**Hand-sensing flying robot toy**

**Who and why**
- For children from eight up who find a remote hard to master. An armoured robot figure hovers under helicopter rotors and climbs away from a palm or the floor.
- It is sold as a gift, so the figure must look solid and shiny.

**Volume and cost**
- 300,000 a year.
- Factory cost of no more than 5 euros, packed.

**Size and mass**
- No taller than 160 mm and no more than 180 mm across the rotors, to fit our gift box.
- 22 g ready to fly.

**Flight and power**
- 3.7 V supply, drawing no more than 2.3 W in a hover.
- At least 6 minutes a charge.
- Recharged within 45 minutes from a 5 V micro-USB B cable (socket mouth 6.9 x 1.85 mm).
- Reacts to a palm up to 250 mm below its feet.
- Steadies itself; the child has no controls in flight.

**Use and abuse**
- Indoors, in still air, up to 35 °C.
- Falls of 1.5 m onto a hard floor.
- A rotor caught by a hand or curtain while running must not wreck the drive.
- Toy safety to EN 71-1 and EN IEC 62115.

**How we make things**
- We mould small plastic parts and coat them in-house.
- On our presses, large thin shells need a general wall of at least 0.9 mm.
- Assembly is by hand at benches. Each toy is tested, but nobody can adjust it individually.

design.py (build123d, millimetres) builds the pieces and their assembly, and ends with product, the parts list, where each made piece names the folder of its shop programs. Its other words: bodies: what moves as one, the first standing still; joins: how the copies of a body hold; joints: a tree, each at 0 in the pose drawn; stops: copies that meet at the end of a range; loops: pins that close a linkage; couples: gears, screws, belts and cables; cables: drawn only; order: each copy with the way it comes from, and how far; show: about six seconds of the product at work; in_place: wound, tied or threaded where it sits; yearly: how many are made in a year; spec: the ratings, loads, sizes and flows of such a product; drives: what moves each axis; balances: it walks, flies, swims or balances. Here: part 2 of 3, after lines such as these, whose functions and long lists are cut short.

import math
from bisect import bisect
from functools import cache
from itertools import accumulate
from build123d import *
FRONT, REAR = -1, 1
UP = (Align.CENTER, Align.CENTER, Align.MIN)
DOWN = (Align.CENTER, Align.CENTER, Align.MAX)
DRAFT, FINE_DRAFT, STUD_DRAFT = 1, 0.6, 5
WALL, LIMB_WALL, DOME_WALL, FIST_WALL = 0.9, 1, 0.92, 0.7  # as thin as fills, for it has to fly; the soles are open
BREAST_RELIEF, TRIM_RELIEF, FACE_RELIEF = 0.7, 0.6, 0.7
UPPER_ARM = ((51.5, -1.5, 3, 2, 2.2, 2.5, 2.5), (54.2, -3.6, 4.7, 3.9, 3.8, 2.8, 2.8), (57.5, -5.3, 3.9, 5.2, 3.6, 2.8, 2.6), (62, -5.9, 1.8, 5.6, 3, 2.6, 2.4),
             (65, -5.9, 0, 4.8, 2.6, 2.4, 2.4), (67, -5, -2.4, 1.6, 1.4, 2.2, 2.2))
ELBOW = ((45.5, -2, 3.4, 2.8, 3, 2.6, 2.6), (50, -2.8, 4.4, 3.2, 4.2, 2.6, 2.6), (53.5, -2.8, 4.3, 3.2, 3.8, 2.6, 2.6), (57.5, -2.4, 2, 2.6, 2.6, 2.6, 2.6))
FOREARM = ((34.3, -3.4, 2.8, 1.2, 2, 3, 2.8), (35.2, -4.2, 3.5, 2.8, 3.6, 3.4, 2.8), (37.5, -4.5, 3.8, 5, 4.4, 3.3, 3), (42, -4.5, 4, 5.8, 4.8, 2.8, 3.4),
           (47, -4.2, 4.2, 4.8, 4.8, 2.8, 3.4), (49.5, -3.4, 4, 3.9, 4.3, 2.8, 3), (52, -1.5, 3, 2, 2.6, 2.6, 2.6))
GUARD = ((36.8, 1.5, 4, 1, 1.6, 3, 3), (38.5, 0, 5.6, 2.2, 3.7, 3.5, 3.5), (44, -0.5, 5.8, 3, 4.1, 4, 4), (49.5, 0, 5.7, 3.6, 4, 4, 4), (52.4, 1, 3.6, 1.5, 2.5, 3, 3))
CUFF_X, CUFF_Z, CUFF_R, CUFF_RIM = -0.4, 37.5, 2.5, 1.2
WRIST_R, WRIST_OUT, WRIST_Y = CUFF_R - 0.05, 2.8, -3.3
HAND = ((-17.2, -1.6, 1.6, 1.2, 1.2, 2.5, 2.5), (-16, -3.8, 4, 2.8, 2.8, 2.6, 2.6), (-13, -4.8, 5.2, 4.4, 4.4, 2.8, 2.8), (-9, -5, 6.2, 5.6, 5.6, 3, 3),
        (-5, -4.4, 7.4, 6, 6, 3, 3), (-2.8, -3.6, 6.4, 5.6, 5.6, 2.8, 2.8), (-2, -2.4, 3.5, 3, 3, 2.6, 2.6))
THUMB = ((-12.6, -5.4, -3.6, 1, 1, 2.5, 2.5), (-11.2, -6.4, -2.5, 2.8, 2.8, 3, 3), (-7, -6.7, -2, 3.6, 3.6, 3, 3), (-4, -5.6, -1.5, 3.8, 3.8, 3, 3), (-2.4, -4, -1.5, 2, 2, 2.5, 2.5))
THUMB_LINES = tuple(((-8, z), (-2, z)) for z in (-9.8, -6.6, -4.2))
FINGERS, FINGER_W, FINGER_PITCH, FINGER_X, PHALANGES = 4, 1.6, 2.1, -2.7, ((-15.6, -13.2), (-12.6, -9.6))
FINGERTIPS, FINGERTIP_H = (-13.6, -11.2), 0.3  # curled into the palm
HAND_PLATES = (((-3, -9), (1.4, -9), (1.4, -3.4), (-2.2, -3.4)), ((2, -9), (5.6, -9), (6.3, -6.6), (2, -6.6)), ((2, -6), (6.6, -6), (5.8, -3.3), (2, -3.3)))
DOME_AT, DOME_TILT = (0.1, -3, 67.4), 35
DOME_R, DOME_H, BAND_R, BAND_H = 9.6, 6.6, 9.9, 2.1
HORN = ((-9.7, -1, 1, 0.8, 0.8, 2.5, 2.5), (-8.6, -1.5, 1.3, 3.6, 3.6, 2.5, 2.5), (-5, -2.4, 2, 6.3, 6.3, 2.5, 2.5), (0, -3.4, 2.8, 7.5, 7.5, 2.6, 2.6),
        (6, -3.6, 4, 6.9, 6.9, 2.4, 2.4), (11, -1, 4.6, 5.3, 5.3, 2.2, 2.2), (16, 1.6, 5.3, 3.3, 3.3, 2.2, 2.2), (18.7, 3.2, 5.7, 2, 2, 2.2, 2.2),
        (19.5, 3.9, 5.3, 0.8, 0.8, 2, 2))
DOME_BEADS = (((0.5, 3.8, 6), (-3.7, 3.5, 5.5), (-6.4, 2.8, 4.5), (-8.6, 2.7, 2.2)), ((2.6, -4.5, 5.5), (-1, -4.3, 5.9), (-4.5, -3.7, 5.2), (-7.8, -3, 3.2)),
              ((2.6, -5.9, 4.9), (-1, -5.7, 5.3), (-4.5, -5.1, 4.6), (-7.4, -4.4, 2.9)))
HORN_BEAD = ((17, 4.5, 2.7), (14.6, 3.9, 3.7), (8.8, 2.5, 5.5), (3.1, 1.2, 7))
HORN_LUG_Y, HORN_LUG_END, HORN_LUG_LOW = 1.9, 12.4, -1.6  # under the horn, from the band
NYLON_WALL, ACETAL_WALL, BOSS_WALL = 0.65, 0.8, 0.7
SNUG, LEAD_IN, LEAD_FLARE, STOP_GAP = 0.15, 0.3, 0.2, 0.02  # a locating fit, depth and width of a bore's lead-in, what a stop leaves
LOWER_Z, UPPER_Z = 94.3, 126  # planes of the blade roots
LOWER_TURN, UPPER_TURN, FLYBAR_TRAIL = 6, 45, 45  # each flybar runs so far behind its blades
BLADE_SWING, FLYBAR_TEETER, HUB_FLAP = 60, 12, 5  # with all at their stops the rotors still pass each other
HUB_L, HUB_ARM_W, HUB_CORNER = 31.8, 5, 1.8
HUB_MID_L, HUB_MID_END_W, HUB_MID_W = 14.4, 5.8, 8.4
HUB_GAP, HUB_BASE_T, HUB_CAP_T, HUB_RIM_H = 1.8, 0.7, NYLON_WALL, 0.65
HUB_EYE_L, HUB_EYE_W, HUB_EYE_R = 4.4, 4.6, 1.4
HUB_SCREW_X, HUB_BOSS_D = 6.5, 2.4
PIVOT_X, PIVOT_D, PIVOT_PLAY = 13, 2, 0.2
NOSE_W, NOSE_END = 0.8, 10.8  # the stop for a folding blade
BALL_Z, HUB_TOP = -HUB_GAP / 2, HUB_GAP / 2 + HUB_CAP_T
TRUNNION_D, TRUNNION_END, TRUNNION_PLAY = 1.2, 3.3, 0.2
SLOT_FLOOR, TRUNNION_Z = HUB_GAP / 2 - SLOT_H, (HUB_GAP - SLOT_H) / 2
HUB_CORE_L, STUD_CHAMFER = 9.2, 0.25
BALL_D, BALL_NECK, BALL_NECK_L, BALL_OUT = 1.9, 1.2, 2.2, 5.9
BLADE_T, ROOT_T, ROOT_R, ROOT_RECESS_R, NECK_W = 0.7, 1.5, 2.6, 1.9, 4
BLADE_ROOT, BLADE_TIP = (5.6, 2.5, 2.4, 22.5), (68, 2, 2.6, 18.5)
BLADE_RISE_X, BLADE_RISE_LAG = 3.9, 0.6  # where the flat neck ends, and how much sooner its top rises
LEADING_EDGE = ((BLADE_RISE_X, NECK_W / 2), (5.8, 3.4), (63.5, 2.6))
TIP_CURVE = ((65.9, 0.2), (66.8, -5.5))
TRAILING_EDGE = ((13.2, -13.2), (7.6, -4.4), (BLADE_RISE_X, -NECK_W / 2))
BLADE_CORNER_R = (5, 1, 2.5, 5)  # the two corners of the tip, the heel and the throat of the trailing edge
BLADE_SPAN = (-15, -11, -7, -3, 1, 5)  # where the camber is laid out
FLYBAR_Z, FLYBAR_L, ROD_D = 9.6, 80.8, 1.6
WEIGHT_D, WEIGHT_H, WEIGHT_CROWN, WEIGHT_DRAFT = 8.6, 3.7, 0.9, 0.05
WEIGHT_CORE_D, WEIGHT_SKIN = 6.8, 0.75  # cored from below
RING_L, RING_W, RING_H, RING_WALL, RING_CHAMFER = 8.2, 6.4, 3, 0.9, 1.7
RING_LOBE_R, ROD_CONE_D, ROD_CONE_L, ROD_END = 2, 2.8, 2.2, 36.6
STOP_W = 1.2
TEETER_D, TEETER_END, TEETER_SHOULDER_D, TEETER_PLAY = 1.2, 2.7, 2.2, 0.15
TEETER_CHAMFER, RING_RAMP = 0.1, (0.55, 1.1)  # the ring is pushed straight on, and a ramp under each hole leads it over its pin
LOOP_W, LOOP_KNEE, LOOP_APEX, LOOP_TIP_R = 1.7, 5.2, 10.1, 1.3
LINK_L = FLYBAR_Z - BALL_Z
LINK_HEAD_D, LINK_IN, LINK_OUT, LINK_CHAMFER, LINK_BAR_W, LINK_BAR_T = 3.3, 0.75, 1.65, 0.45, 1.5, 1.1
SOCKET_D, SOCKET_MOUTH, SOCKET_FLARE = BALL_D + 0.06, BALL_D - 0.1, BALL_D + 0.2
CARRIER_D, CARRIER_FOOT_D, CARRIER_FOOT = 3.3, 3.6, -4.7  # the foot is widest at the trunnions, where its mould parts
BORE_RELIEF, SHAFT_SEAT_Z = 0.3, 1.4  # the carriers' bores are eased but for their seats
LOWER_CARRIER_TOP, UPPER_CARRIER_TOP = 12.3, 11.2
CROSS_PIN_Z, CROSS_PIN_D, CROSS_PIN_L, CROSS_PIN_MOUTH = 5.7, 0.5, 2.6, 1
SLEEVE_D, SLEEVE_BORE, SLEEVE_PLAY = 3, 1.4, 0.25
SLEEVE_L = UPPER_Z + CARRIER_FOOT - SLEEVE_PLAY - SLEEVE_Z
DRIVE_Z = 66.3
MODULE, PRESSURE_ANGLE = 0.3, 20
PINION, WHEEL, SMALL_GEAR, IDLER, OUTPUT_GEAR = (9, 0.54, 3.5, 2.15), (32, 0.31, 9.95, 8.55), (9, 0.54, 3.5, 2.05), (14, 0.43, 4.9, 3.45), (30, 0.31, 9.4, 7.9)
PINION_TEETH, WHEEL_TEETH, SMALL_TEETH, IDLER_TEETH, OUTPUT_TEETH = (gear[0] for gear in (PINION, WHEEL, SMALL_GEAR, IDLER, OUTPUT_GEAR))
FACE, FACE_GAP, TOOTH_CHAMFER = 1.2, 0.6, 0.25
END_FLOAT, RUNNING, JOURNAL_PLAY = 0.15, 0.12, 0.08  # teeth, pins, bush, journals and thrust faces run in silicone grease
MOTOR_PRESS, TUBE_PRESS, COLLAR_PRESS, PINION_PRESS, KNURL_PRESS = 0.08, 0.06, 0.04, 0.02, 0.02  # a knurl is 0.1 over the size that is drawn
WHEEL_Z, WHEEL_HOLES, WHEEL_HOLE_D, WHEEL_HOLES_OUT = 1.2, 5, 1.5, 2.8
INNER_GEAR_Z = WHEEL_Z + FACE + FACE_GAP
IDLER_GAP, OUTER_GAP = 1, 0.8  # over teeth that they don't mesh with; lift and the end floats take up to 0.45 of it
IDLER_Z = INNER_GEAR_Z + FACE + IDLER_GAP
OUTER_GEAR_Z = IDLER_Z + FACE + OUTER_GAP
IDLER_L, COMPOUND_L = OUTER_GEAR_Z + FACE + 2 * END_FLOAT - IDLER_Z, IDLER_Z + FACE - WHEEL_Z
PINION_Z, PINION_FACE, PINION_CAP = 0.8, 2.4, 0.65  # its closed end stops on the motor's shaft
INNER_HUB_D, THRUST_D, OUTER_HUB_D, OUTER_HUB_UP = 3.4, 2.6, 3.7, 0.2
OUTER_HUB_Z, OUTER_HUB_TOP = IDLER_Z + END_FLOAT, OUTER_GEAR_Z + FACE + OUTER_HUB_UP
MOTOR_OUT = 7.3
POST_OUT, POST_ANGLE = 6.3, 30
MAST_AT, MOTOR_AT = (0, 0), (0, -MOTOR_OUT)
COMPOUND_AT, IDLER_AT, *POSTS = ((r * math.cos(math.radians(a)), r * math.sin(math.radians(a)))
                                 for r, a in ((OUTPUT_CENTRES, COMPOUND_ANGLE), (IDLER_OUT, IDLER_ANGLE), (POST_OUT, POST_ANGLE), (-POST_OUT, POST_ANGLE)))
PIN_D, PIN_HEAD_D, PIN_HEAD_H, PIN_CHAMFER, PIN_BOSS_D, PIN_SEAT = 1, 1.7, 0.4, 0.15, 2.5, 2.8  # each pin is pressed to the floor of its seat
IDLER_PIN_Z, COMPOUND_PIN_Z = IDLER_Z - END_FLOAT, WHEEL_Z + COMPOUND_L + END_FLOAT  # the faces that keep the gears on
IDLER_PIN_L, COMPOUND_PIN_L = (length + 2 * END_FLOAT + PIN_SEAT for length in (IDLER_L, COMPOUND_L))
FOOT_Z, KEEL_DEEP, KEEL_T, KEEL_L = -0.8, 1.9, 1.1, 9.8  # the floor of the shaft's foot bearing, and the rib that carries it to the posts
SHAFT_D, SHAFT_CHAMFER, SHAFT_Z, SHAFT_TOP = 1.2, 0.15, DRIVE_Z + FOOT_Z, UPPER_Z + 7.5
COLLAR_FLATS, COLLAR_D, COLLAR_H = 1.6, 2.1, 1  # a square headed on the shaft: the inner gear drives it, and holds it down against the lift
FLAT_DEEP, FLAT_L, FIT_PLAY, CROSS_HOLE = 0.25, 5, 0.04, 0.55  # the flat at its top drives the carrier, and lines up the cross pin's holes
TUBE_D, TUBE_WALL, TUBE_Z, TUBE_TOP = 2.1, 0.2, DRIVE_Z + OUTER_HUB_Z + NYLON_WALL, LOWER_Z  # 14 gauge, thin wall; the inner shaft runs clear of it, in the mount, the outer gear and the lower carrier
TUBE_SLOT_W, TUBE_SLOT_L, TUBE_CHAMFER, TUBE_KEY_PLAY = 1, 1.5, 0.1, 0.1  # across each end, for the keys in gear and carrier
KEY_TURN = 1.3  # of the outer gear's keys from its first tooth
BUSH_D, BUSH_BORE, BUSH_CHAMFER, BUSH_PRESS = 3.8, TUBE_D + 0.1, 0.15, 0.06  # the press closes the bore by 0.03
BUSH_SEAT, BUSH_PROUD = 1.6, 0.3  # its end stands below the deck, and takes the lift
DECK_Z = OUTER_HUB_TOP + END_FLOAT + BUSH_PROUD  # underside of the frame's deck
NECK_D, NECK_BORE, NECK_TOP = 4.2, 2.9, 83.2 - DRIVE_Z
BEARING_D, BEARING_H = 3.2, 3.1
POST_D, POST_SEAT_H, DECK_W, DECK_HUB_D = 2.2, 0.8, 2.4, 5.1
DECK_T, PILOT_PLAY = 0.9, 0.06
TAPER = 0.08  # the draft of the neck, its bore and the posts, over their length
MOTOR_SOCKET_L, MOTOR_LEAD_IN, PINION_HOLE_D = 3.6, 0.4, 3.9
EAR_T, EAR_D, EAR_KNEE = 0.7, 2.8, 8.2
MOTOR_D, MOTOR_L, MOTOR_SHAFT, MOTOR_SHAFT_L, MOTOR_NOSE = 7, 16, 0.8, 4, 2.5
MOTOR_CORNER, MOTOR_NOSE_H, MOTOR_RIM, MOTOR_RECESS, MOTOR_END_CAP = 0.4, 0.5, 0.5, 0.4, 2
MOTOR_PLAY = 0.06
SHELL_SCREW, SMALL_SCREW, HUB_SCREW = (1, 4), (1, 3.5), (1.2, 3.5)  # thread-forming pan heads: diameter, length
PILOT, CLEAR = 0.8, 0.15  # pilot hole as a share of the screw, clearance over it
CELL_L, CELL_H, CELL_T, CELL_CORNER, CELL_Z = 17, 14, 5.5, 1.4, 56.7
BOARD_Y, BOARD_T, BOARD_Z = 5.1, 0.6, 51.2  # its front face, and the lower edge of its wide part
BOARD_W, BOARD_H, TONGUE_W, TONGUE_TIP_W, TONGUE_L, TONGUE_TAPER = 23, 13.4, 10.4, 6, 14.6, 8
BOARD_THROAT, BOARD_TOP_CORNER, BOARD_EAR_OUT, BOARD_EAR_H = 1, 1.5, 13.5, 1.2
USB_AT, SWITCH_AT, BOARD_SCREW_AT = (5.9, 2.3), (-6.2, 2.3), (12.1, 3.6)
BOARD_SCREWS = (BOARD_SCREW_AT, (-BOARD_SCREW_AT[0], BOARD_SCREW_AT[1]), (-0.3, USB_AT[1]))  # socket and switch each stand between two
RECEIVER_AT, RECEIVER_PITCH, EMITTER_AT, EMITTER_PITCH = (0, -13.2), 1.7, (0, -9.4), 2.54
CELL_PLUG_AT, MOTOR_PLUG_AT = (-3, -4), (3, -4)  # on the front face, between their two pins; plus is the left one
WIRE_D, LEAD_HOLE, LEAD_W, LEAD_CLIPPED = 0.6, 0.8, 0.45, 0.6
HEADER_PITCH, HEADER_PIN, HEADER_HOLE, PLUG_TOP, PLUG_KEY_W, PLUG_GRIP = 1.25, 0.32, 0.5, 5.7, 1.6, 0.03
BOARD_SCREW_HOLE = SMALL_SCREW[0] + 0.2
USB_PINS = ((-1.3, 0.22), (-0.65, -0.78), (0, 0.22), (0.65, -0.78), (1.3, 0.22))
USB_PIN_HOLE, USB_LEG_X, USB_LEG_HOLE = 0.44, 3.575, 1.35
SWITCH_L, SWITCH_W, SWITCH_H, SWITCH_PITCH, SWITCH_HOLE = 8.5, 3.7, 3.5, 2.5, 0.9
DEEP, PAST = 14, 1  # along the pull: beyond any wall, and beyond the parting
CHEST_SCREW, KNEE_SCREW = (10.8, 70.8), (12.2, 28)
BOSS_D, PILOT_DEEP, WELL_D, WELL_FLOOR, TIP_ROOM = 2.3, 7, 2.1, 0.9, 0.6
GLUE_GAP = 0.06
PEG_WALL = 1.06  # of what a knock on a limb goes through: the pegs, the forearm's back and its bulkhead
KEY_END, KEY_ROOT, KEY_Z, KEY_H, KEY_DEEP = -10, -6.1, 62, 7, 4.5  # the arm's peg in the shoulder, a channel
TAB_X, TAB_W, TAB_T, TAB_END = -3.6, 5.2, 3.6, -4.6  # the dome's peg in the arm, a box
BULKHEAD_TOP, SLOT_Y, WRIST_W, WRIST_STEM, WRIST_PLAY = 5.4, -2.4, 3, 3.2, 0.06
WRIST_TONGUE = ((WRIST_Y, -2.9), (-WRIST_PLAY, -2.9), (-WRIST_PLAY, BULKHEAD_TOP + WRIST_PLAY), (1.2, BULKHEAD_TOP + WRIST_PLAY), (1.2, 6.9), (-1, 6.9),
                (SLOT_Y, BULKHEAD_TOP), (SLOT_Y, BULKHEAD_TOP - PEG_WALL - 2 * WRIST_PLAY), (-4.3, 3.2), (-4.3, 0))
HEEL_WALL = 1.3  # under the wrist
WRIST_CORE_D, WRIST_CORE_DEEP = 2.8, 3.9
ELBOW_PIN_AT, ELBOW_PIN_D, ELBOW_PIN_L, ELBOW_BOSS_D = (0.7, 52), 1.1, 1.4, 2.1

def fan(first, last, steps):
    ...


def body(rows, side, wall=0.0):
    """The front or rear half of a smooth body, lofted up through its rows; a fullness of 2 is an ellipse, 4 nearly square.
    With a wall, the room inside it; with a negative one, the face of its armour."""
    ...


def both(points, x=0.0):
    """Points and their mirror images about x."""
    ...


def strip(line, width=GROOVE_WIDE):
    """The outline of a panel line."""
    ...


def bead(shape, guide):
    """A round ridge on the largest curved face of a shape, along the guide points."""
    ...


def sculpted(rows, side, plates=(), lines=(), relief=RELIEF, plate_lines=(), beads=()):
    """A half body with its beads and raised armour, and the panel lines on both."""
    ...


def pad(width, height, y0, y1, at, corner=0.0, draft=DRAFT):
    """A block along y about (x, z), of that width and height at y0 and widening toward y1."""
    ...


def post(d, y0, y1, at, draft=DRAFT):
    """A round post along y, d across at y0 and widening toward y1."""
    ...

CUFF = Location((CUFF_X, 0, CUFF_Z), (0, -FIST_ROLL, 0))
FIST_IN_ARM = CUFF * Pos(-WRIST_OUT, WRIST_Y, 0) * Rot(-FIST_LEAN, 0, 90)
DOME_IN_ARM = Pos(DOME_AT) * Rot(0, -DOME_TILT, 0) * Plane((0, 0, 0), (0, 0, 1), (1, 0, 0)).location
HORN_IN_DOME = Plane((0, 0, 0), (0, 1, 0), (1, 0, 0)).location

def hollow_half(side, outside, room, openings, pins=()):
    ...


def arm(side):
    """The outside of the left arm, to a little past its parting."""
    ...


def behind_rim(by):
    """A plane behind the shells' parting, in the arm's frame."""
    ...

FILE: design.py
@cache
def arm_room(side):
    """The room inside the arm, less its pin's boss and the bulkhead that holds the fist."""
    hole, at = ELBOW_PIN_D + 2 * GLUE_GAP, (0, BULKHEAD_TOP - PEG_WALL / 2)
    bulkhead = CUFF * pad(DEEP, PEG_WALL, 0, side * DEEP, at, draft=FINE_DRAFT)
    with BuildPart() as room:
        add([*(body(rows, side, LIMB_WALL) for rows in (UPPER_ARM, ELBOW, GUARD)), body(FOREARM, side, PEG_WALL if side == REAR else LIMB_WALL)])
        if side == FRONT:
            slot = CUFF * pad(WRIST_W + WRIST_PLAY, 2 * LIMB_WALL, SLOT_Y - WRIST_PLAY, PAST, at, draft=FINE_DRAFT)
            add([post(ELBOW_BOSS_D, 0, -DEEP, ELBOW_PIN_AT), bulkhead - slot], mode=Mode.SUBTRACT)
        else:
            add([post(hole + 2 * LIMB_WALL, 0, DEEP, ELBOW_PIN_AT) - post(hole, -PAST, 2 * ELBOW_PIN_L, ELBOW_PIN_AT, 0), bulkhead], mode=Mode.SUBTRACT)
    return room.part


def arm_notches(side):
    """Openings in the rim of the arm's front half: the slot for the dome's peg, the cuff, and the hollow of its own peg."""
    with BuildPart() as slot:
        with Locations(DOME_IN_ARM * Pos(TAB_X, DOME_AT[1], TAB_END - TIP_ROOM / 2)):
            Box(TAB_W + 3 * GLUE_GAP, 2 * (TAB_T + 3 * GLUE_GAP), DOME_H, align=UP)
    hollow = pad(KEY_ROOT - KEY_END + PAST, KEY_H - RUNNING - 2 * PEG_WALL, -KEY_DEEP, PAST, ((KEY_ROOT + KEY_END - PAST) / 2, KEY_Z), draft=FINE_DRAFT)
    return [slot.part, pad(2 * CUFF_R, 4 * CUFF_R, -DEEP / 2, PAST, (CUFF_X, CUFF_Z - CUFF_R), WRIST_R, FINE_DRAFT),
            hollow.split(behind_rim(GLUE_GAP + PEG_WALL), Keep.BOTTOM)] if side == FRONT else []


def arm_pins(side):
    return [post(ELBOW_PIN_D, -PAST / 2, ELBOW_PIN_L, ELBOW_PIN_AT, 0)] if side == FRONT else []


@cache
def arm_half(side):
    return hollow_half(side, arm(side), arm_room(side), arm_notches(side), arm_pins(side))


def mirrored(part):
    with BuildPart() as other:
        add(part)
        mirror(about=Plane.YZ, mode=Mode.REPLACE)
    return other.part


def make_left_arm_front():
    return arm_half(FRONT)


def make_left_arm_rear():
    return arm_half(REAR)


def make_right_arm_front():
    return mirrored(arm_half(FRONT))


def make_right_arm_rear():
    return mirrored(arm_half(REAR))


def wrist():
    """The ball in the cuff, its stem down into the hand, and its tongue up into the forearm."""
    with BuildPart() as tongue:
        with BuildSketch(Plane.YZ):
            Polygon(*WRIST_TONGUE, align=None)
        extrude(amount=WRIST_W / 2, both=True)
    with BuildPart() as joint:
        with BuildSketch(Plane.XZ):
            Circle(WRIST_R)
            Rectangle(WRIST_R, WRIST_STEM, align=(Align.MIN, Align.MAX))
            split(bisect_by=Plane.YZ)
        revolve(axis=Axis.Z)
    return Pos(0, -WRIST_OUT, 0) * joint.part + FIST_IN_ARM.inverse() * CUFF * tongue.part


@cache
def hand():
    """The outside of the left fist, to a little past its palm."""
    fingers = [[(x - FINGER_W / 2, a), (x + FINGER_W / 2, a), (x + FINGER_W / 2, b), (x - FINGER_W / 2, b)]
               for x in (FINGER_X + k * FINGER_PITCH for k in range(FINGERS)) for a, b in PHALANGES]
    with BuildPart() as whole:
        add([sculpted(HAND, FRONT, [*fingers, *HAND_PLATES], relief=TRIM_RELIEF), sculpted(THUMB, FRONT, lines=THUMB_LINES), wrist()])
    return whole.part


@cache
def hand_hollow():
    with BuildPart() as hollow:
        add([body(HAND, FRONT, FIST_WALL), body(THUMB, FRONT, FIST_WALL)])
        split(bisect_by=Plane((0, 0, HAND[-1][0] - HEEL_WALL), (1, 0, 0), (0, -math.sin(math.radians(DRAFT)), math.cos(math.radians(DRAFT)))), keep=Keep.BOTTOM)
    return hollow.part


@cache
def make_left_fist():
    return hollow_half(FRONT, hand(), hand_hollow(), [post(WRIST_CORE_D, -WRIST_CORE_DEEP, PAST / 2, (0, 0))])


def make_right_fist():
    return mirrored(make_left_fist())


def make_left_palm():
    """The plate that shuts the fist. It lies flush in the rim, and has the tips of the fingers on it."""
    low, high = FINGERTIPS
    with BuildPart() as palm:
        add(hand_hollow())
        split(bisect_by=Plane.XZ, keep=Keep.TOP)
        split(bisect_by=Plane.XZ.offset(FIST_WALL), keep=Keep.BOTTOM)
        add([pad(FINGER_W - FINGERTIP_H, high - low, FINGERTIP_H, 0, (FINGER_X + FINGERTIP_H + k * (FINGER_PITCH - FINGERTIP_H), (low + high) / 2), FINGERTIP_H, STUD_DRAFT)
             for k in range(FINGERS)])
    return palm.part


def make_right_palm():
    return mirrored(make_left_palm())


def cap(radius, height, band_radius, band_height):
    """A dome on its band."""
    with BuildPart() as whole:
        with BuildSketch(Plane.XZ):
            with BuildLine():
                crown = EllipticalCenterArc((0, 0), radius, height, start_angle=0, arc_size=90)
                Polyline(crown @ 1, (0, -band_height), (band_radius, -band_height), *([(band_radius, 0)] if band_radius > radius else []), crown @ 0)
            make_face()
        revolve(axis=Axis.Z)
    return whole.part


@cache
def dome():
    """The outside of the left shoulder dome."""
    crown, horn = cap(DOME_R, DOME_H, BAND_R, BAND_H), HORN_IN_DOME * body(HORN, REAR).split(Plane.XZ, Keep.BOTTOM)
    with BuildPart() as whole:
        add([crown, horn])
        add([bead(horn, HORN_BEAD), *(bead(crown, guide) for guide in DOME_BEADS)])
    return whole.part


def horn_lug():
    """The rib from the band to the horn; it runs on up through the horn's hollow."""
    root = BAND_R - DOME_WALL / 2
    with BuildPart() as lug:
        with BuildSketch(Plane.XY.offset(HORN_LUG_LOW)), Locations((root, HORN_LUG_Y)):
            Rectangle(HORN_LUG_END - root, PEG_WALL, align=(Align.MIN, Align.CENTER))
        extrude(amount=DOME_H - HORN_LUG_LOW, taper=-FINE_DRAFT)
        split(bisect_by=Plane((HORN_LUG_END, 0, HORN_LUG_LOW / 3), z_dir=(-1, 0, 2)))
    return lug.part


def dome_tab():
    with BuildPart() as tab:
        with BuildSketch(Plane.XY.offset(TAB_END)), Locations((TAB_X, DOME_AT[1] + 1.5 * GLUE_GAP + TAB_T / 2)):
            Rectangle(TAB_W, TAB_T)
            Rectangle(TAB_W - 2 * PEG_WALL, TAB_T - 2 * PEG_WALL, mode=Mode.SUBTRACT)
        extrude(amount=DOME_H - TAB_END, taper=-FINE_DRAFT)
    return tab.part


def horn_wall():
    """The band runs on upward across the hollow horn."""
    inner, outer, rise = DOME_R - DOME_WALL - TAPER, BAND_R + TAPER / 2, DOME_H + BAND_H
    lean = rise * math.tan(math.radians(DRAFT))
    with BuildPart() as ring:
        with BuildSketch(Plane.XZ):
            Polygon((inner, -PAST), (outer, -PAST), (outer - lean, rise), (inner + lean, rise), align=None)
        revolve(axis=Axis.Z)
    return ring.part.moved(Rot(0, 0, 180))


@cache
def dome_room():
    with BuildPart() as room:
        add(cap(DOME_R - DOME_WALL, DOME_H - DOME_WALL, DOME_R - DOME_WALL, DOME_WALL))
        with Locations((0, 0, -DOME_WALL)):
            Cylinder(BAND_R - DOME_WALL, BAND_H + PAST, align=DOWN)
        add(HORN_IN_DOME * body(HORN, REAR, DOME_WALL) - horn_wall())
        add([dome_tab(), horn_lug()], mode=Mode.SUBTRACT)
    return room.part


@cache
def make_left_shoulder_dome():
    with BuildPart() as piece:
        add(dome())
        add(dome_room(), mode=Mode.SUBTRACT)
        add([rib.split(Plane.XY, Keep.BOTTOM) for rib in (dome_tab(), horn_lug())])
    return piece.part


def make_right_shoulder_dome():
    return mirrored(make_left_shoulder_dome())


# ---------------------------------------------------------------- the rotors
def hub_outline():
    with BuildSketch() as outline:
        RectangleRounded(HUB_L, HUB_ARM_W, HUB_CORNER)
        add(hub_middle())
    return outline.sketch


def hub_middle():
    x, y = HUB_MID_L / 2, HUB_MID_END_W / 2
    with BuildSketch() as middle:
        with BuildLine():
            ThreePointArc((x, y), (0, HUB_MID_W / 2), (-x, y))
            Line((-x, y), (-x, -y))
            ThreePointArc((-x, -y), (0, -HUB_MID_W / 2), (x, -y))
            Line((x, -y), (x, y))
        make_face()
    return middle.sketch


def ball_stud(turn, z):
    """A ball on its neck, for a link."""
    with BuildPart() as stud:
        with BuildSketch():
            with Locations((BALL_OUT, 0)):
                Circle(BALL_D / 2)
                Rectangle(BALL_NECK_L, BALL_NECK, align=(Align.MAX, Align.CENTER))
            split(bisect_by=Plane.XZ)
        revolve(axis=Axis.X)
    return stud.part.moved(Location((0, 0, z), (0, 0, turn)))


def make_hub_base():
    """The lower plate, with the raised middle, the slots that the trunnions drive it by, and the blades' studs."""
    under = BALL_Z - HUB_BASE_T
    with BuildPart() as base:
        with BuildSketch(Plane.XY.offset(under)):
            add(hub_outline())
        extrude(amount=HUB_BASE_T)
        with BuildSketch(Plane.XY.offset(BALL_Z)):
            add(hub_middle())
            with GridLocations(2 * HUB_SCREW_X, 0, 2, 1):
                Circle(HUB_BOSS_D / 2 + BOSS_WALL)
            Rectangle(2 * NOSE_END, NOSE_W)
            with GridLocations(2 * HUB_SCREW_X, 0, 2, 1):
                Circle((HUB_BOSS_D + SNUG) / 2, mode=Mode.SUBTRACT)
        extrude(amount=HUB_GAP)
        with BuildSketch(Plane.XY.offset(BALL_Z)):
            add(hub_middle())
            offset(amount=-NYLON_WALL, kind=Kind.INTERSECTION)
            Rectangle(HUB_MID_L, TRUNNION_D + TRUNNION_PLAY + 2 * NYLON_WALL, mode=Mode.SUBTRACT)
            Rectangle(HUB_CORE_L, HUB_MID_W, mode=Mode.INTERSECT)
        extrude(amount=HUB_GAP, mode=Mode.SUBTRACT)  # cored out
        with BuildSketch():
            RectangleRounded(HUB_EYE_L, HUB_EYE_W, HUB_EYE_R)
        extrude(amount=2 * HUB_GAP, both=True, mode=Mode.SUBTRACT)
        with Locations((0, 0, SLOT_FLOOR)):
            Box(2 * TRUNNION_END + TRUNNION_PLAY, TRUNNION_D + TRUNNION_PLAY, 2 * HUB_GAP, align=UP, mode=Mode.SUBTRACT)
        with Locations((0, 0, BALL_Z)):
            with GridLocations(2 * PIVOT_X, 0, 2, 1):
                Cylinder(PIVOT_D / 2, HUB_GAP + HUB_CAP_T, align=UP)
            with GridLocations(2 * HUB_SCREW_X, 0, 2, 1):
                Cylinder((HUB_SCREW[0] + CLEAR) / 2, 2 * HUB_BASE_T, mode=Mode.SUBTRACT)
        chamfer(base.edges().group_by(Axis.Z)[-1], STUD_CHAMFER)
        add([ball_stud(turn, BALL_Z) for turn in (90, -90)])
    return base.part


def make_hub_cap():
    """The upper plate with its rim; it closes the slots over the trunnions."""
    with BuildPart() as plate:
        with BuildSketch(Plane.XY.offset(HUB_GAP / 2)):
            add(hub_outline())
        extrude(amount=HUB_CAP_T + HUB_RIM_H)
        with BuildSketch(Plane.XY.offset(HUB_TOP)):
            add(hub_outline())
            offset(amount=-NYLON_WALL, kind=Kind.INTERSECTION)
        extrude(amount=HUB_RIM_H, mode=Mode.SUBTRACT)
        with Locations((0, 0, BALL_Z + END_FLOAT)), GridLocations(2 * HUB_SCREW_X, 0, 2, 1):
            Cylinder(HUB_BOSS_D / 2, HUB_TOP + HUB_RIM_H - BALL_Z - END_FLOAT, align=UP)
            Cylinder(PILOT * HUB_SCREW[0] / 2, 4 * HUB_GAP, mode=Mode.SUBTRACT)
        with BuildSketch():
            RectangleRounded(HUB_EYE_L, HUB_EYE_W, HUB_EYE_R)
            for turn in (FLYBAR_TRAIL, -FLYBAR_TRAIL):
                RectangleRounded(2 * (TEETER_END + TRUNNION_PLAY), TEETER_SHOULDER_D + LEAD_IN, LEAD_IN, rotation=turn)  # lets the carrier's pins through
            with GridLocations(2 * PIVOT_X, 0, 2, 1):
                Circle((PIVOT_D + SNUG) / 2)
        extrude(amount=2 * HUB_GAP, both=True, mode=Mode.SUBTRACT)
    return plate.part


def under_blade(lower, hand=1):
    """All that lies under a blade's upper or lower face: flat at the root, then cambered and twisted. hand -1 is the lower rotor's."""
    t = BLADE_T * lower

    def slice_at(x, crest_y, crest_z, radius):
        heights = [crest_z - radius + math.sqrt((radius - t) ** 2 - (y - crest_y) ** 2) if radius else crest_z for y in BLADE_SPAN]
        crown = [Vector(x, hand * y, z) for y, z in zip(BLADE_SPAN, heights)]
        floor = [Vector(x, p.Y, -DEEP) for p in (crown[-1], crown[0])]
        return Wire([Edge.make_spline(crown, parameters=list(BLADE_SPAN)), *(Edge.make_line(a, b) for a, b in zip([crown[-1], *floor], [*floor, crown[0]]))])

    flat, late = ROOT_T / 2 - ROOT_T * lower, BLADE_RISE_LAG * lower
    return Solid.make_loft([slice_at(-2 * NECK_W, 0, flat, 0), slice_at(BLADE_RISE_X - BLADE_RISE_LAG + late, 0, flat, 0), slice_at(BLADE_ROOT[0] + late, *BLADE_ROOT[1:]), slice_at(*BLADE_TIP)], True)


def blade_plan(hand=1):
    """A blade seen from above; the shoulders beside its root stop it when it folds."""
    shoulder = BLADE_SWING + math.degrees(math.asin((NOSE_W / 2 + STOP_GAP) / ROOT_R))
    with BuildSketch() as plan:
        Polygon((0, -NECK_W / 2), (0, NECK_W / 2), *LEADING_EDGE, *TIP_CURVE, *TRAILING_EDGE, align=None)
        for corner, radius in zip((TIP_CURVE[0], TIP_CURVE[1], *TRAILING_EDGE[:2]), BLADE_CORNER_R):
            fillet(plan.vertices().sort_by_distance(corner)[0], radius)
        Circle(ROOT_R)
        Polygon((0, 0), *((-DEEP * c, DEEP * s) for c, s in fan(-math.radians(shoulder), math.radians(shoulder), 2)), align=None, mode=Mode.SUBTRACT)
        Circle(ROOT_RECESS_R)
        Circle((PIVOT_D + PIVOT_PLAY) / 2, mode=Mode.SUBTRACT)
        if hand < 0:
            mirror(about=Plane.XZ, mode=Mode.REPLACE)
    return plan.sketch

def blade_blank(hand):
    with BuildPart() as blank:
        extrude(blade_plan(hand), amount=3 * NECK_W, both=True)
        add(under_blade(False, hand), mode=Mode.INTERSECT)
    return blank.part


def blade(hand):
    with BuildPart() as piece:
        add(blade_blank(hand))
        add(under_blade(True, hand), mode=Mode.SUBTRACT)
    return piece.part


def make_upper_blade():
    return blade(1)


def make_lower_blade():
    return blade(-1)


def carrier_radius(z):
    return CARRIER_D / 2 + (HUB_TOP - z) * math.tan(math.radians(FINE_DRAFT))


def loop_outline(wall):
    """The pointed loop over the upper flybar, or with a wall its opening."""
    y, top = RING_W / 2, LOOP_APEX
    rise = (top - LOOP_KNEE) / y
    knee, tip = LOOP_KNEE + wall * (rise - math.hypot(1, rise)), top - wall * math.hypot(1, rise)
    with BuildSketch(Plane.YZ) as outline:
        Polygon((wall - y, 0), (y - wall, 0), (y - wall, knee), (0, tip), (wall - y, knee), align=None)
        fillet(outline.vertices().sort_by(Axis.Y)[-1], LOOP_TIP_R - wall)
    return outline.sketch


def flybar(hand, loop):
    """The bar with its weights, its ring and the two balls; hand 1 puts these where the upper rotor has them."""
    teeter, inner, (run, rise) = math.radians(FLYBAR_TEETER), RING_W / 2 - RING_WALL, RING_RAMP
    stop = (carrier_radius(FLYBAR_Z - RING_H / 2) + STOP_GAP + RING_H / 2 * math.sin(teeter)) / math.cos(teeter)
    with BuildPart() as bar:
        with BuildSketch():
            Rectangle(RING_L, RING_W)
            chamfer(vertices(), RING_CHAMFER)
        extrude(amount=RING_H / 2, both=True)
        with BuildSketch(Plane.XZ):
            Circle(RING_LOBE_R)
            Rectangle(RING_L, RING_H, align=(Align.CENTER, Align.MIN), mode=Mode.SUBTRACT)
        extrude(amount=RING_W / 2, both=True)
        with BuildSketch():
            Polygon((RING_L / 2, 0), (ROD_END, 0), (ROD_END, ROD_D / 2), (RING_L / 2 + ROD_CONE_L, ROD_D / 2), (RING_L / 2, ROD_CONE_D / 2), align=None)
            mirror(about=Plane.YZ)
        revolve(axis=Axis.X)
        with GridLocations(FLYBAR_L, 0, 2, 1):
            add(weight())
        add([ball_stud(turn + hand * FLYBAR_TRAIL, 0) for turn in (90, -90)])
        with BuildSketch():
            Rectangle(RING_L - 2 * RING_WALL, RING_W - 2 * RING_WALL)
            chamfer(vertices(), RING_CHAMFER - RING_WALL / 2)
            with GridLocations(2 * stop + RING_L, 0, 2, 1):
                Rectangle(RING_L, STOP_W, mode=Mode.SUBTRACT)  # two lugs end the teeter against the carrier
        extrude(amount=RING_H, both=True, mode=Mode.SUBTRACT)
        if loop:
            extrude(loop_outline(0) - loop_outline(RING_WALL), amount=LOOP_W / 2, both=True)
        Cylinder((TEETER_D + TEETER_PLAY) / 2, RING_W, rotation=(90, 0, 0), mode=Mode.SUBTRACT)
        with BuildSketch(Plane.YZ):
            Polygon((0, -RING_LOBE_R), (inner + run, -RING_LOBE_R), (inner, rise - RING_LOBE_R), (0, rise - RING_LOBE_R), align=None)
            mirror(about=Plane.YZ)
        extrude(amount=TEETER_D / 2, both=True, mode=Mode.SUBTRACT)
    return bar.part


def weight():
    r, h, core = WEIGHT_D / 2, WEIGHT_H / 2, WEIGHT_CORE_D / 2
    top, fall = h + WEIGHT_CROWN, WEIGHT_CROWN * (core / r) ** 2  # the core's roof follows the crown
    with BuildPart() as disc:
        with BuildSketch(Plane.XZ):
            with BuildLine():
                crown = ThreePointArc((WEIGHT_DRAFT - r, h), (0, h + WEIGHT_CROWN), (r - WEIGHT_DRAFT, h))
                Polyline((r, 0), crown @ 1)
                Polyline((-r, 0), crown @ 0)
                mirror(about=Plane.XZ)
            make_face()
            split(bisect_by=Plane.YZ)
        revolve(axis=Axis.Z)
        with BuildSketch(Plane.XZ):
            Polygon((0, -top), (core + 2 * WEIGHT_DRAFT, -top), (core, top - WEIGHT_SKIN - fall), (core / 2, top - WEIGHT_SKIN - fall / 4), (0, top - WEIGHT_SKIN), align=None)
        revolve(axis=Axis.Z, mode=Mode.SUBTRACT)
    return disc.part


def make_upper_flybar():
    return flybar(1, True)


def make_lower_flybar():
    return flybar(-1, False)


def make_link():
    """A bar with a closed socket at each end, open toward -y."""
    r, lip = LINK_HEAD_D / 2, -math.sqrt(SOCKET_D ** 2 - SOCKET_MOUTH ** 2) / 2
    with BuildPart() as link:
        with Locations((0, LINK_BAR_T / 2, 0)):
            Box(LINK_BAR_W, LINK_BAR_T, LINK_L, align=UP)
        for z in (0, LINK_L):
            with BuildSketch(Plane.XY.offset(z)):
                Polygon((0, -LINK_IN), (r, -LINK_IN), (r, LINK_OUT - LINK_CHAMFER), (r - LINK_CHAMFER, LINK_OUT), (0, LINK_OUT), align=None)
            revolve(axis=Axis((0, 0, z), (0, 1, 0)))
            with BuildSketch(Plane.XY.offset(z)):
                Circle(SOCKET_D / 2)
                Polygon((0, lip), (0, -LINK_IN), (SOCKET_FLARE / 2, -LINK_IN), (SOCKET_MOUTH / 2, lip), align=None)
                split(bisect_by=Plane.YZ)
            revolve(axis=Axis((0, 0, z), (0, 1, 0)), mode=Mode.SUBTRACT)
    return link.part


def trunnions():
    """The two round-ended pins that drive the hub."""
    with BuildPart() as pins:
        with BuildSketch():
            SlotOverall(2 * TRUNNION_END, TRUNNION_D)
            split(bisect_by=Plane.XZ)
        revolve(axis=Axis.X)
    return pins.part


def teeter_pins():
    """The two pins that the flybar teeters on, each behind a shoulder."""
    with BuildPart() as pins:
        Cylinder(TEETER_D / 2, 2 * TEETER_END, rotation=(0, 90, 0))
        chamfer(pins.edges().filter_by(GeomType.CIRCLE), TEETER_CHAMFER)
        Cylinder(TEETER_SHOULDER_D / 2, RING_W - 2 * RING_WALL - TEETER_PLAY, rotation=(0, 90, 0))
    return pins.part


def carrier(hand, top):
    """The stem that drives the hub, and that the flybar teeters on about x."""
    draft = (TRUNNION_Z - CARRIER_FOOT) * math.tan(math.radians(FINE_DRAFT))
    with BuildPart() as stem:
        with BuildSketch(Plane.XZ):
            Polygon((0, CARRIER_FOOT), (CARRIER_FOOT_D / 2 - draft, CARRIER_FOOT), (CARRIER_FOOT_D / 2, TRUNNION_Z),
                    *((carrier_radius(z), z) for z in (HUB_TOP, top)), (0, top), align=None)
        revolve(axis=Axis.Z)
        with Locations(Location((0, 0, TRUNNION_Z), (0, 0, hand * FLYBAR_TRAIL - 90))):
            add(trunnions())
        with Locations((0, 0, FLYBAR_Z)):
            add(teeter_pins())
    return stem.part


def seat(d, depth):
    """A blind hole down from z = 0, with its lead-in."""
    with BuildPart() as hole:
        with BuildSketch(Plane.XZ):
            Polygon((0, 0), (0, -depth), (d / 2, -depth), (d / 2, -LEAD_IN), (d / 2 + LEAD_FLARE, 0), align=None)
        revolve(axis=Axis.Z)
    return hole.part


def tube_slot(less=0.0):
    """The round-ended slot across an end of the tube, or with less the keys that lie in it."""
    with BuildPart() as slot:
        with BuildSketch(Plane.YZ):
            SlotOverall(2 * (TUBE_SLOT_L - less), TUBE_SLOT_W - less, rotation=90)
        extrude(amount=TUBE_D, both=True)
    return slot.part


def tube_seat(depth):
    """The seat that an end of the tube is pressed into, with the keys that lie in its slot."""
    with BuildPart() as hole:
        add(seat(TUBE_D - TUBE_PRESS, depth))
        with Locations((0, 0, -depth)):
            add(tube_slot(TUBE_KEY_PLAY), mode=Mode.SUBTRACT)
        Cylinder(TUBE_D / 2 - TUBE_WALL, depth, align=DOWN)
    return hole.part


def lower_carrier_bore():
    """The tube's seat, and above it the bearing of the inner shaft."""
    floor, clear, bearing = TUBE_TOP - LOWER_Z, SHAFT_D / 2 + LEAD_FLARE, (SHAFT_D + JOURNAL_PLAY) / 2
    with BuildPart() as bore:
        with BuildSketch(Plane.XZ):
            Polygon((0, floor), (clear, floor), (bearing + STOP_GAP, FLYBAR_Z), (bearing, FLYBAR_Z + LEAD_IN), (bearing, LOWER_CARRIER_TOP), (0, LOWER_CARRIER_TOP), align=None)
        revolve(axis=Axis.Z)
        with Locations(Location((0, 0, CARRIER_FOOT), (180, 0, 0))):
            add(tube_seat(floor - CARRIER_FOOT))
    return bore.part


def make_lower_carrier():
    with BuildPart() as piece:
        add(carrier(-1, LOWER_CARRIER_TOP))
        add(lower_carrier_bore(), mode=Mode.SUBTRACT)
    return piece.part


def upper_carrier_bore():
    """The shaft's seat, whose upper part has the shaft's flat."""
    r, top = (SHAFT_D + FIT_PLAY) / 2, SHAFT_TOP - UPPER_Z
    flat, foot = r - FLAT_DEEP, top - FLAT_L + LEAD_FLARE
    with BuildPart() as bore:
        with BuildSketch(Plane.XZ):
            Polygon((0, CARRIER_FOOT), (r + BORE_RELIEF + LEAD_FLARE, CARRIER_FOOT), (r + BORE_RELIEF, CARRIER_FOOT + LEAD_IN), (r + LEAD_FLARE, SHAFT_SEAT_Z - LEAD_IN),
                    (r, SHAFT_SEAT_Z), (r, top), (0, top), align=None)
        revolve(axis=Axis.Z)
        with BuildSketch(Plane.XZ):
            Polygon((r, foot), (r, top), (flat, top), (flat, foot + LEAD_IN), align=None)
        extrude(amount=r, both=True, mode=Mode.SUBTRACT)
    return bore.part


CROSS_PIN = Location((0, 0, CROSS_PIN_Z), (0, 90, 0))  # its z runs along the pin


def make_upper_carrier():
    with BuildPart() as piece:
        add(carrier(1, UPPER_CARRIER_TOP))
        with Locations(CROSS_PIN):
            Cylinder((CROSS_PIN_D - PINION_PRESS) / 2, CARRIER_FOOT_D, mode=Mode.SUBTRACT)
        with Locations(*(CROSS_PIN * Rot(turn, 0, 0) * Pos(0, 0, CROSS_PIN_L / 2) for turn in (0, 180))):
            Cone((CROSS_PIN_D - PINION_PRESS) / 2, CROSS_PIN_MOUTH / 2, (CARRIER_D - CROSS_PIN_L) / 2, align=UP, mode=Mode.SUBTRACT)
        add(upper_carrier_bore(), mode=Mode.SUBTRACT)
    return piece.part


def make_cross_pin():
    with BuildPart() as pin:
        Cylinder(CROSS_PIN_D / 2, CROSS_PIN_L)
        chamfer(pin.edges().filter_by(GeomType.CIRCLE), TAPER)
    return pin.part


def tube(d, bore, length):
    with BuildPart() as piece:
        with BuildSketch():
            Circle(d / 2)
            Circle(bore / 2, mode=Mode.SUBTRACT)
        extrude(amount=length)
    return piece.part


def make_mast_sleeve():
    return tube(SLEEVE_D, SLEEVE_BORE, SLEEVE_L)


# ---------------------------------------------------------------- the drive
def teeth(count, thickness, tip_d, root_d):
    """Involute teeth, the first along x. Below the base circle a wheel's teeth widen, and a pinion's leave room for the other's tips."""
    pressure = math.radians(PRESSURE_ANGLE)
    pitch = MODULE * count / 2
    base, tip, root = pitch * math.cos(pressure), tip_d / 2, root_d / 2
    involute = lambda a: math.tan(a) - a
    half = lambda r: thickness / (2 * pitch) + involute(pressure) - involute(math.acos(min(base / r, 1)))
    at = lambda r, a: (r * math.cos(a), r * math.sin(a))
    step = 2 * math.pi / count
    floor = (step / 2 - half(base)) * (0.7 if count > IDLER_TEETH else 1)
    with BuildSketch() as wheel:
        with BuildLine():
            for a in (k * step for k in range(count)):
                for way in (-1, 1):
                    ThreePointArc(*(at(r, a + way * half(r)) for r in (base, (base + tip) / 2, tip)))
                Line(at(tip, a - half(tip)), at(tip, a + half(tip)))
                Polyline(at(base, a + half(base)), at(root, a + step / 2 - floor), at(root, a + step / 2 + floor), at(base, a + step - half(base)))
        make_face()
    return wheel.sketch


def bore(d, length):
    """A bore up from z = 0 with a lead-in at each end."""
    with BuildPart() as hole:
        with BuildSketch(Plane.XZ):
            Polygon((0, 0), (d / 2 + LEAD_FLARE, 0), (d / 2, LEAD_IN), (d / 2, length - LEAD_IN), (d / 2 + LEAD_FLARE, length), (0, length), align=None)
        revolve(axis=Axis.Z)
    return hole.part


def make_motor_pinion():
    depth = MOTOR_SHAFT_L - PINION_Z
    with BuildPart() as gear:
        extrude(teeth(*PINION), amount=PINION_FACE, dir=(0, 0, 1))
        Cylinder(SMALL_GEAR[3] / 2, depth + PINION_CAP, align=UP)
        with Locations(Rot(180, 0, 0)):
            add(seat(MOTOR_SHAFT - PINION_PRESS, depth), mode=Mode.SUBTRACT)
    return gear.part


def make_compound_gear():
    """The ends of its pinion's teeth are chamfered, for they slide into two meshes as the gearbox is shut."""
    tip, root = SMALL_GEAR[2] / 2 + STOP_GAP, SMALL_GEAR[3] / 2 + TAPER
    with BuildPart() as gear:
        extrude(teeth(*WHEEL), amount=FACE, dir=(0, 0, 1))
        with PolarLocations(WHEEL_HOLES_OUT, WHEEL_HOLES, 180):
            Hole(WHEEL_HOLE_D / 2)
        extrude(teeth(*SMALL_GEAR), amount=COMPOUND_L, dir=(0, 0, 1))
        with BuildSketch(Plane.XZ):
            Polygon((root, COMPOUND_L), (tip, COMPOUND_L - TOOTH_CHAMFER), (tip, COMPOUND_L), align=None)
        revolve(axis=Axis.Z, mode=Mode.SUBTRACT)
        add(bore(PIN_D + JOURNAL_PLAY, COMPOUND_L), mode=Mode.SUBTRACT)
    return gear.part


def make_idler():
    with BuildPart() as gear:
        extrude(teeth(*IDLER), amount=IDLER_L, dir=(0, 0, 1))
        add(bore(PIN_D + JOURNAL_PLAY, IDLER_L), mode=Mode.SUBTRACT)
    return gear.part


def square_collar(more=0.0):
    """The section of the shaft's collar, or with more that of its pocket."""
    with BuildSketch() as square:
        Rectangle(COLLAR_FLATS + more, COLLAR_FLATS + more)
        Circle((COLLAR_D + more) / 2, mode=Mode.INTERSECT)
    return square.sketch


def make_inner_gear():
    """It is slid down the shaft and pressed on the collar. Its hub takes the upper rotor's lift to the outer gear."""
    with BuildPart() as gear:
        extrude(teeth(*OUTPUT_GEAR), amount=FACE, dir=(0, 0, 1))
        with Locations((0, 0, FACE)):
            Cone(INNER_HUB_D / 2, THRUST_D / 2, IDLER_GAP, align=UP)
        Cylinder((SHAFT_D + JOURNAL_PLAY) / 2, FACE + IDLER_GAP, align=UP, mode=Mode.SUBTRACT)
        extrude(square_collar(-COLLAR_PRESS), amount=COLLAR_H, mode=Mode.SUBTRACT)
        for z, more in ((0, LEAD_FLARE), (LEAD_FLARE, -COLLAR_PRESS)):
            with BuildSketch(Plane.XY.offset(z)):
                add(square_collar(more))
        loft(ruled=True, mode=Mode.SUBTRACT)
    return gear.part


def make_outer_gear():
    """Its hub, under the tube, keeps the inner shaft off the tube's wall."""
    low, top, guide = OUTER_HUB_Z - OUTER_GEAR_Z, OUTER_HUB_TOP - OUTER_GEAR_Z, (SHAFT_D + RUNNING) / 2
    with BuildPart() as gear:
        extrude(teeth(*OUTPUT_GEAR), amount=FACE, dir=(0, 0, 1))
        with Locations((0, 0, low)):
            Cylinder(OUTER_HUB_D / 2, top - low, align=UP)
            Cylinder(guide, top - low, align=UP, mode=Mode.SUBTRACT)
            Cone(guide + LEAD_FLARE, guide, LEAD_IN, align=UP, mode=Mode.SUBTRACT)
        with Locations(Location((0, 0, top), (0, 0, KEY_TURN))):
            add(tube_seat(DRIVE_Z + OUTER_HUB_TOP - TUBE_Z), mode=Mode.SUBTRACT)
    return gear.part


def pin_profile(length, pilot=0.0):
    """A pin that hangs from its head at z = 0; with a pilot it runs on above the head."""
    r, head, c = PIN_D / 2, PIN_HEAD_D / 2, PIN_CHAMFER
    top = [(head, PIN_HEAD_H), (r, PIN_HEAD_H), (r, pilot - 2 * c), (r - c, pilot), (0, pilot)] if pilot else [(head, PIN_HEAD_H - c), (head - c, PIN_HEAD_H), (0, PIN_HEAD_H)]
    return [(0, -length), (r - c, -length), (r, 2 * c - length), (r, 0), (head, 0), *top]


IDLER_PIN, COMPOUND_PIN = pin_profile(IDLER_PIN_L), pin_profile(COMPOUND_PIN_L, DECK_Z + DECK_T - COMPOUND_PIN_Z)


def gear_pin(profile):
    with BuildPart() as pin:
        with BuildSketch(Plane.XZ):
            Polygon(*profile, align=None)
        revolve(axis=Axis.Z)
    return pin.part


def make_idler_pin():
    return gear_pin(IDLER_PIN)


def make_compound_pin():
    """Its pilot in the frame's deck sets the centres of compound gear and idler."""
    return gear_pin(COMPOUND_PIN)


SHAFT_L, COLLAR_Z, CROSS_HOLE_Z = SHAFT_TOP - SHAFT_Z, INNER_GEAR_Z - FOOT_Z, UPPER_Z + CROSS_PIN_Z - SHAFT_Z


def make_inner_shaft():
    with BuildPart() as shaft:
        Cylinder(SHAFT_D / 2, SHAFT_L, align=UP)
        chamfer(shaft.edges().filter_by(GeomType.CIRCLE), SHAFT_CHAMFER)
        with BuildSketch(Plane.XY.offset(COLLAR_Z)):
            add(square_collar())
        extrude(amount=COLLAR_H)
        with Locations((SHAFT_D / 2, 0, SHAFT_L)):
            Box(2 * FLAT_DEEP, 2 * SHAFT_D, FLAT_L, align=DOWN, mode=Mode.SUBTRACT)
        with Locations((0, 0, CROSS_HOLE_Z)):
            Cylinder(CROSS_HOLE / 2, 2 * SHAFT_D, rotation=(0, 90, 0), mode=Mode.SUBTRACT)
    return shaft.part


def make_outer_tube():
    length = TUBE_TOP - TUBE_Z
    with BuildPart() as piece:
        Cylinder(TUBE_D / 2, length, align=UP)
        chamfer(piece.edges().filter_by(GeomType.CIRCLE), TUBE_CHAMFER)
        Hole(TUBE_D / 2 - TUBE_WALL)
        with Locations((0, 0, 0), (0, 0, length)):
            add(tube_slot(), mode=Mode.SUBTRACT)
    return piece.part


def make_lower_bush():
    with BuildPart() as bush:
        Cylinder(BUSH_D / 2, BUSH_PROUD + BUSH_SEAT, align=UP)
        chamfer(bush.edges().group_by(Axis.Z)[-1], BUSH_CHAMFER)
        Hole(BUSH_BORE / 2)
        Cone(BUSH_BORE / 2 + LEAD_FLARE, BUSH_BORE / 2, LEAD_IN, align=UP, mode=Mode.SUBTRACT)
    return bush.part


def neck_bore():
    """The bush's seat, a clear way above it, and a long lead-in to the bearing."""
    r, shoulder, land = (BUSH_D - BUSH_PRESS) / 2, DECK_Z + BUSH_SEAT, NECK_TOP - NYLON_WALL
    with BuildPart() as bore:
        with BuildSketch(Plane.XZ):
            Polygon((0, DECK_Z), (r + LEAD_FLARE, DECK_Z), (r, DECK_Z + LEAD_IN), (r, shoulder), (NECK_BORE / 2, shoulder), (NECK_BORE / 2 - TAPER, land - 2 * LEAD_IN),
                    (BUSH_BORE / 2, land), (BUSH_BORE / 2, NECK_TOP + BEARING_H), (0, NECK_TOP + BEARING_H), align=None)
        revolve(axis=Axis.Z)
    return bore.part


def frame_deck():
    with BuildSketch() as deck:
        with Locations(COMPOUND_AT, IDLER_AT, MAST_AT):
            Circle(DECK_W / 2)
        make_hull()
        SlotCenterToCenter(2 * POST_OUT, DECK_W, rotation=POST_ANGLE)
        Circle(DECK_HUB_D / 2)
    return deck.sketch


EAR_Z = CHEST_SCREW[1] - DRIVE_Z
EARS = [(at, (hand * EAR_KNEE, -EAR_T / 2), (hand * CHEST_SCREW[0], -EAR_T / 2)) for at, hand in zip(POSTS, (1, -1))]  # from each post to the shells' parting, and along it


def make_gear_frame():
    """The neck that carries the tube, on a deck with two posts, the idler's boss, and two ears that the shells clamp."""
    idler_top = IDLER_Z + IDLER_L + END_FLOAT
    with BuildPart() as frame:
        with BuildSketch(Plane.XY.offset(DECK_Z)):
            add(frame_deck())
        extrude(amount=DECK_T, dir=(0, 0, 1))
        with Locations((*COMPOUND_AT, DECK_Z)):
            Cylinder((PIN_D + PILOT_PLAY) / 2, DECK_T, align=UP, mode=Mode.SUBTRACT)
            Cone((PIN_D + PILOT_PLAY) / 2 + LEAD_FLARE, (PIN_D + PILOT_PLAY) / 2, LEAD_IN, align=UP, mode=Mode.SUBTRACT)
        with Locations((0, 0, DECK_Z)):
            Cylinder(DECK_HUB_D / 2, BUSH_SEAT + NYLON_WALL, align=UP)
            Cone(NECK_D / 2 + TAPER, NECK_D / 2, NECK_TOP - DECK_Z, align=UP)
        with BuildSketch(Plane.XY.offset(NECK_TOP)):
            Circle(BEARING_D / 2)
        extrude(amount=BEARING_H, taper=FINE_DRAFT)
        with BuildSketch(Plane.XY.offset(EAR_Z)):
            for line in EARS:
                make_face(Wire.make_polygon(strip(line, EAR_T)).edges())
        extrude(amount=EAR_D / 2, dir=(0, 0, 1), both=True)
        with BuildSketch(Plane.XZ), Locations(*both([(CHEST_SCREW[0], EAR_Z)])):
            Circle(EAR_D / 2)
        extrude(amount=EAR_T)
        add([post(SHELL_SCREW[0] + CLEAR, -EAR_T, 0, at, 0) for at in both([(CHEST_SCREW[0], EAR_Z)])], mode=Mode.SUBTRACT)
        with Locations(*((*at, ACETAL_WALL) for at in POSTS)):
            Cone(POST_D / 2, DECK_W / 2, DECK_Z - ACETAL_WALL, align=UP)
            Cylinder(PILOT * SMALL_SCREW[0] / 2, SMALL_SCREW[1], align=UP, mode=Mode.SUBTRACT)
        with Locations((*IDLER_AT, idler_top)):
            Cylinder(PIN_BOSS_D / 2, PIN_SEAT + NYLON_WALL, align=UP)
        with Locations(Location((*IDLER_AT, idler_top), (180, 0, 0))):
            add(seat(PIN_D - KNURL_PRESS, PIN_SEAT), mode=Mode.SUBTRACT)
        add(neck_bore(), mode=Mode.SUBTRACT)
    return frame.part


def make_motor_mount():
    """The floor of the gearbox. Below are the motor's socket, the compound pin's boss and the keel under the shaft's foot bearing; above, a seat for one post."""
    socket, post_seat, boss_top = MOTOR_D / 2 + ACETAL_WALL, POST_D + RUNNING, WHEEL_Z - END_FLOAT
    with BuildPart() as mount:
        with BuildSketch():
            SlotCenterToCenter(2 * POST_OUT, DECK_W, rotation=POST_ANGLE)
            Rectangle(DECK_W, MOTOR_OUT, align=(Align.CENTER, Align.MAX))
            Polygon(MAST_AT, MOTOR_AT, COMPOUND_AT, align=None)
            with Locations(POSTS[1]):
                Circle(post_seat / 2 + BOSS_WALL)
            with Locations(MOTOR_AT):
                Circle(socket)
            Circle(SHAFT_D / 2 + ACETAL_WALL)
        extrude(amount=ACETAL_WALL, dir=(0, 0, 1))
        with BuildSketch(), Locations(MOTOR_AT):
            Circle(socket)
        extrude(amount=MOTOR_SOCKET_L, dir=(0, 0, -1), taper=FINE_DRAFT)
        with BuildSketch():
            SlotOverall(KEEL_L, KEEL_T, rotation=POST_ANGLE)
            Rectangle(ACETAL_WALL, MOTOR_OUT - MOTOR_D / 2, align=(Align.CENTER, Align.MAX))
            Circle(SHAFT_D / 2 + ACETAL_WALL)
        extrude(amount=KEEL_DEEP, dir=(0, 0, -1))
        with Locations((*COMPOUND_AT, boss_top)):
            Cylinder(PIN_BOSS_D / 2, PIN_SEAT + ACETAL_WALL, align=DOWN)
            add(seat(PIN_D - KNURL_PRESS, PIN_SEAT), mode=Mode.SUBTRACT)
        with Locations((*MOTOR_AT, -MOTOR_SOCKET_L)):
            Cylinder((MOTOR_D - MOTOR_PRESS) / 2, MOTOR_SOCKET_L, align=UP, mode=Mode.SUBTRACT)
            Cone(MOTOR_D / 2 + LEAD_FLARE, (MOTOR_D - MOTOR_PRESS) / 2, MOTOR_LEAD_IN, align=UP, mode=Mode.SUBTRACT)
            Cylinder(PINION_HOLE_D / 2, MOTOR_SOCKET_L + PAST, align=UP, mode=Mode.SUBTRACT)
        with Locations((*POSTS[1], ACETAL_WALL + POST_SEAT_H)):
            Cylinder(post_seat / 2 + BOSS_WALL, POST_SEAT_H, align=DOWN)
            add(seat(post_seat, POST_SEAT_H), mode=Mode.SUBTRACT)
        with Locations(*POSTS):
            Cylinder((SMALL_SCREW[0] + CLEAR) / 2, ACETAL_WALL, align=UP, mode=Mode.SUBTRACT)
        with Locations((0, 0, ACETAL_WALL)):
            add(seat(SHAFT_D + JOURNAL_PLAY, ACETAL_WALL - FOOT_Z), mode=Mode.SUBTRACT)
    return mount.part


# ---------------------------------------------------------------- the board and what is bought
BOARD = Plane((0, BOARD_Y, BOARD_Z), (-1, 0, 0), (0, 1, 0)).location
BOARD_OUTLINE = both([(TONGUE_TIP_W / 2, -TONGUE_L), (TONGUE_W / 2, TONGUE_TAPER - TONGUE_L), (TONGUE_W / 2, -BOARD_THROAT), (TONGUE_W / 2 + BOARD_THROAT, 0),
                      (BOARD_W / 2, 0), *((BOARD_EAR_OUT, BOARD_SCREW_AT[1] + way * BOARD_EAR_H / 2) for way in (-1, 1)), (BOARD_W / 2, 2 * BOARD_SCREW_AT[1]),
                      (BOARD_W / 2, BOARD_H - BOARD_TOP_CORNER), (BOARD_W / 2 - BOARD_TOP_CORNER, BOARD_H)])


def in_row(at, pitch, count):
    return [(at[0] + (k - (count - 1) / 2) * pitch, at[1]) for k in range(count)]


def make_board():
    holes = [(BOARD_SCREWS, BOARD_SCREW_HOLE), *((in_row(at, HEADER_PITCH, 2), HEADER_HOLE) for at in (CELL_PLUG_AT, MOTOR_PLUG_AT)),
             (in_row(SWITCH_AT, SWITCH_PITCH, 3), SWITCH_HOLE), (in_row(USB_AT, 2 * USB_LEG_X, 2), USB_LEG_HOLE),
             ([(USB_AT[0] + u, USB_AT[1] + v) for u, v in USB_PINS], USB_PIN_HOLE),
             ([*in_row(RECEIVER_AT, RECEIVER_PITCH, 3), *in_row(EMITTER_AT, EMITTER_PITCH, 2)], LEAD_HOLE)]
    with BuildPart() as board:
        with BuildSketch():
            Polygon(*BOARD_OUTLINE, align=None)
            for places, d in holes:
                with Locations(*places):
                    Circle(d / 2, mode=Mode.SUBTRACT)
        extrude(amount=BOARD_T, dir=(0, 0, 1))
    return board.part


def make_motor_can():
    with BuildPart() as can:
        Cylinder(MOTOR_D / 2, MOTOR_L, align=DOWN)
        fillet(can.edges().group_by(Axis.Z)[-1], MOTOR_CORNER)
        Cylinder(MOTOR_NOSE / 2, MOTOR_NOSE_H, align=UP)
        with Locations((0, 0, -MOTOR_L)):
            Cylinder(MOTOR_D / 2 - MOTOR_RIM, MOTOR_RECESS, align=UP, mode=Mode.SUBTRACT)  # the end cap lies inside the rim
        with Locations((0, 0, MOTOR_NOSE_H)):
            Cylinder((MOTOR_SHAFT + MOTOR_PLAY) / 2, MOTOR_NOSE_H + MOTOR_L - MOTOR_END_CAP, align=DOWN, mode=Mode.SUBTRACT)
    return can.part


def make_motor_shaft():
    with BuildPart() as shaft:
        with Locations((0, 0, MOTOR_SHAFT_L)):
            Cylinder(MOTOR_SHAFT / 2, MOTOR_SHAFT_L + MOTOR_L - MOTOR_END_CAP - END_FLOAT, align=DOWN)
        chamfer(shaft.edges().group_by(Axis.Z)[-1], TAPER)
    return shaft.part


def make_cell():
    with BuildPart() as cell:
        Box(CELL_L, CELL_T, CELL_H)
        fillet(cell.edges().filter_by(Axis.X), CELL_CORNER)
    return cell.part
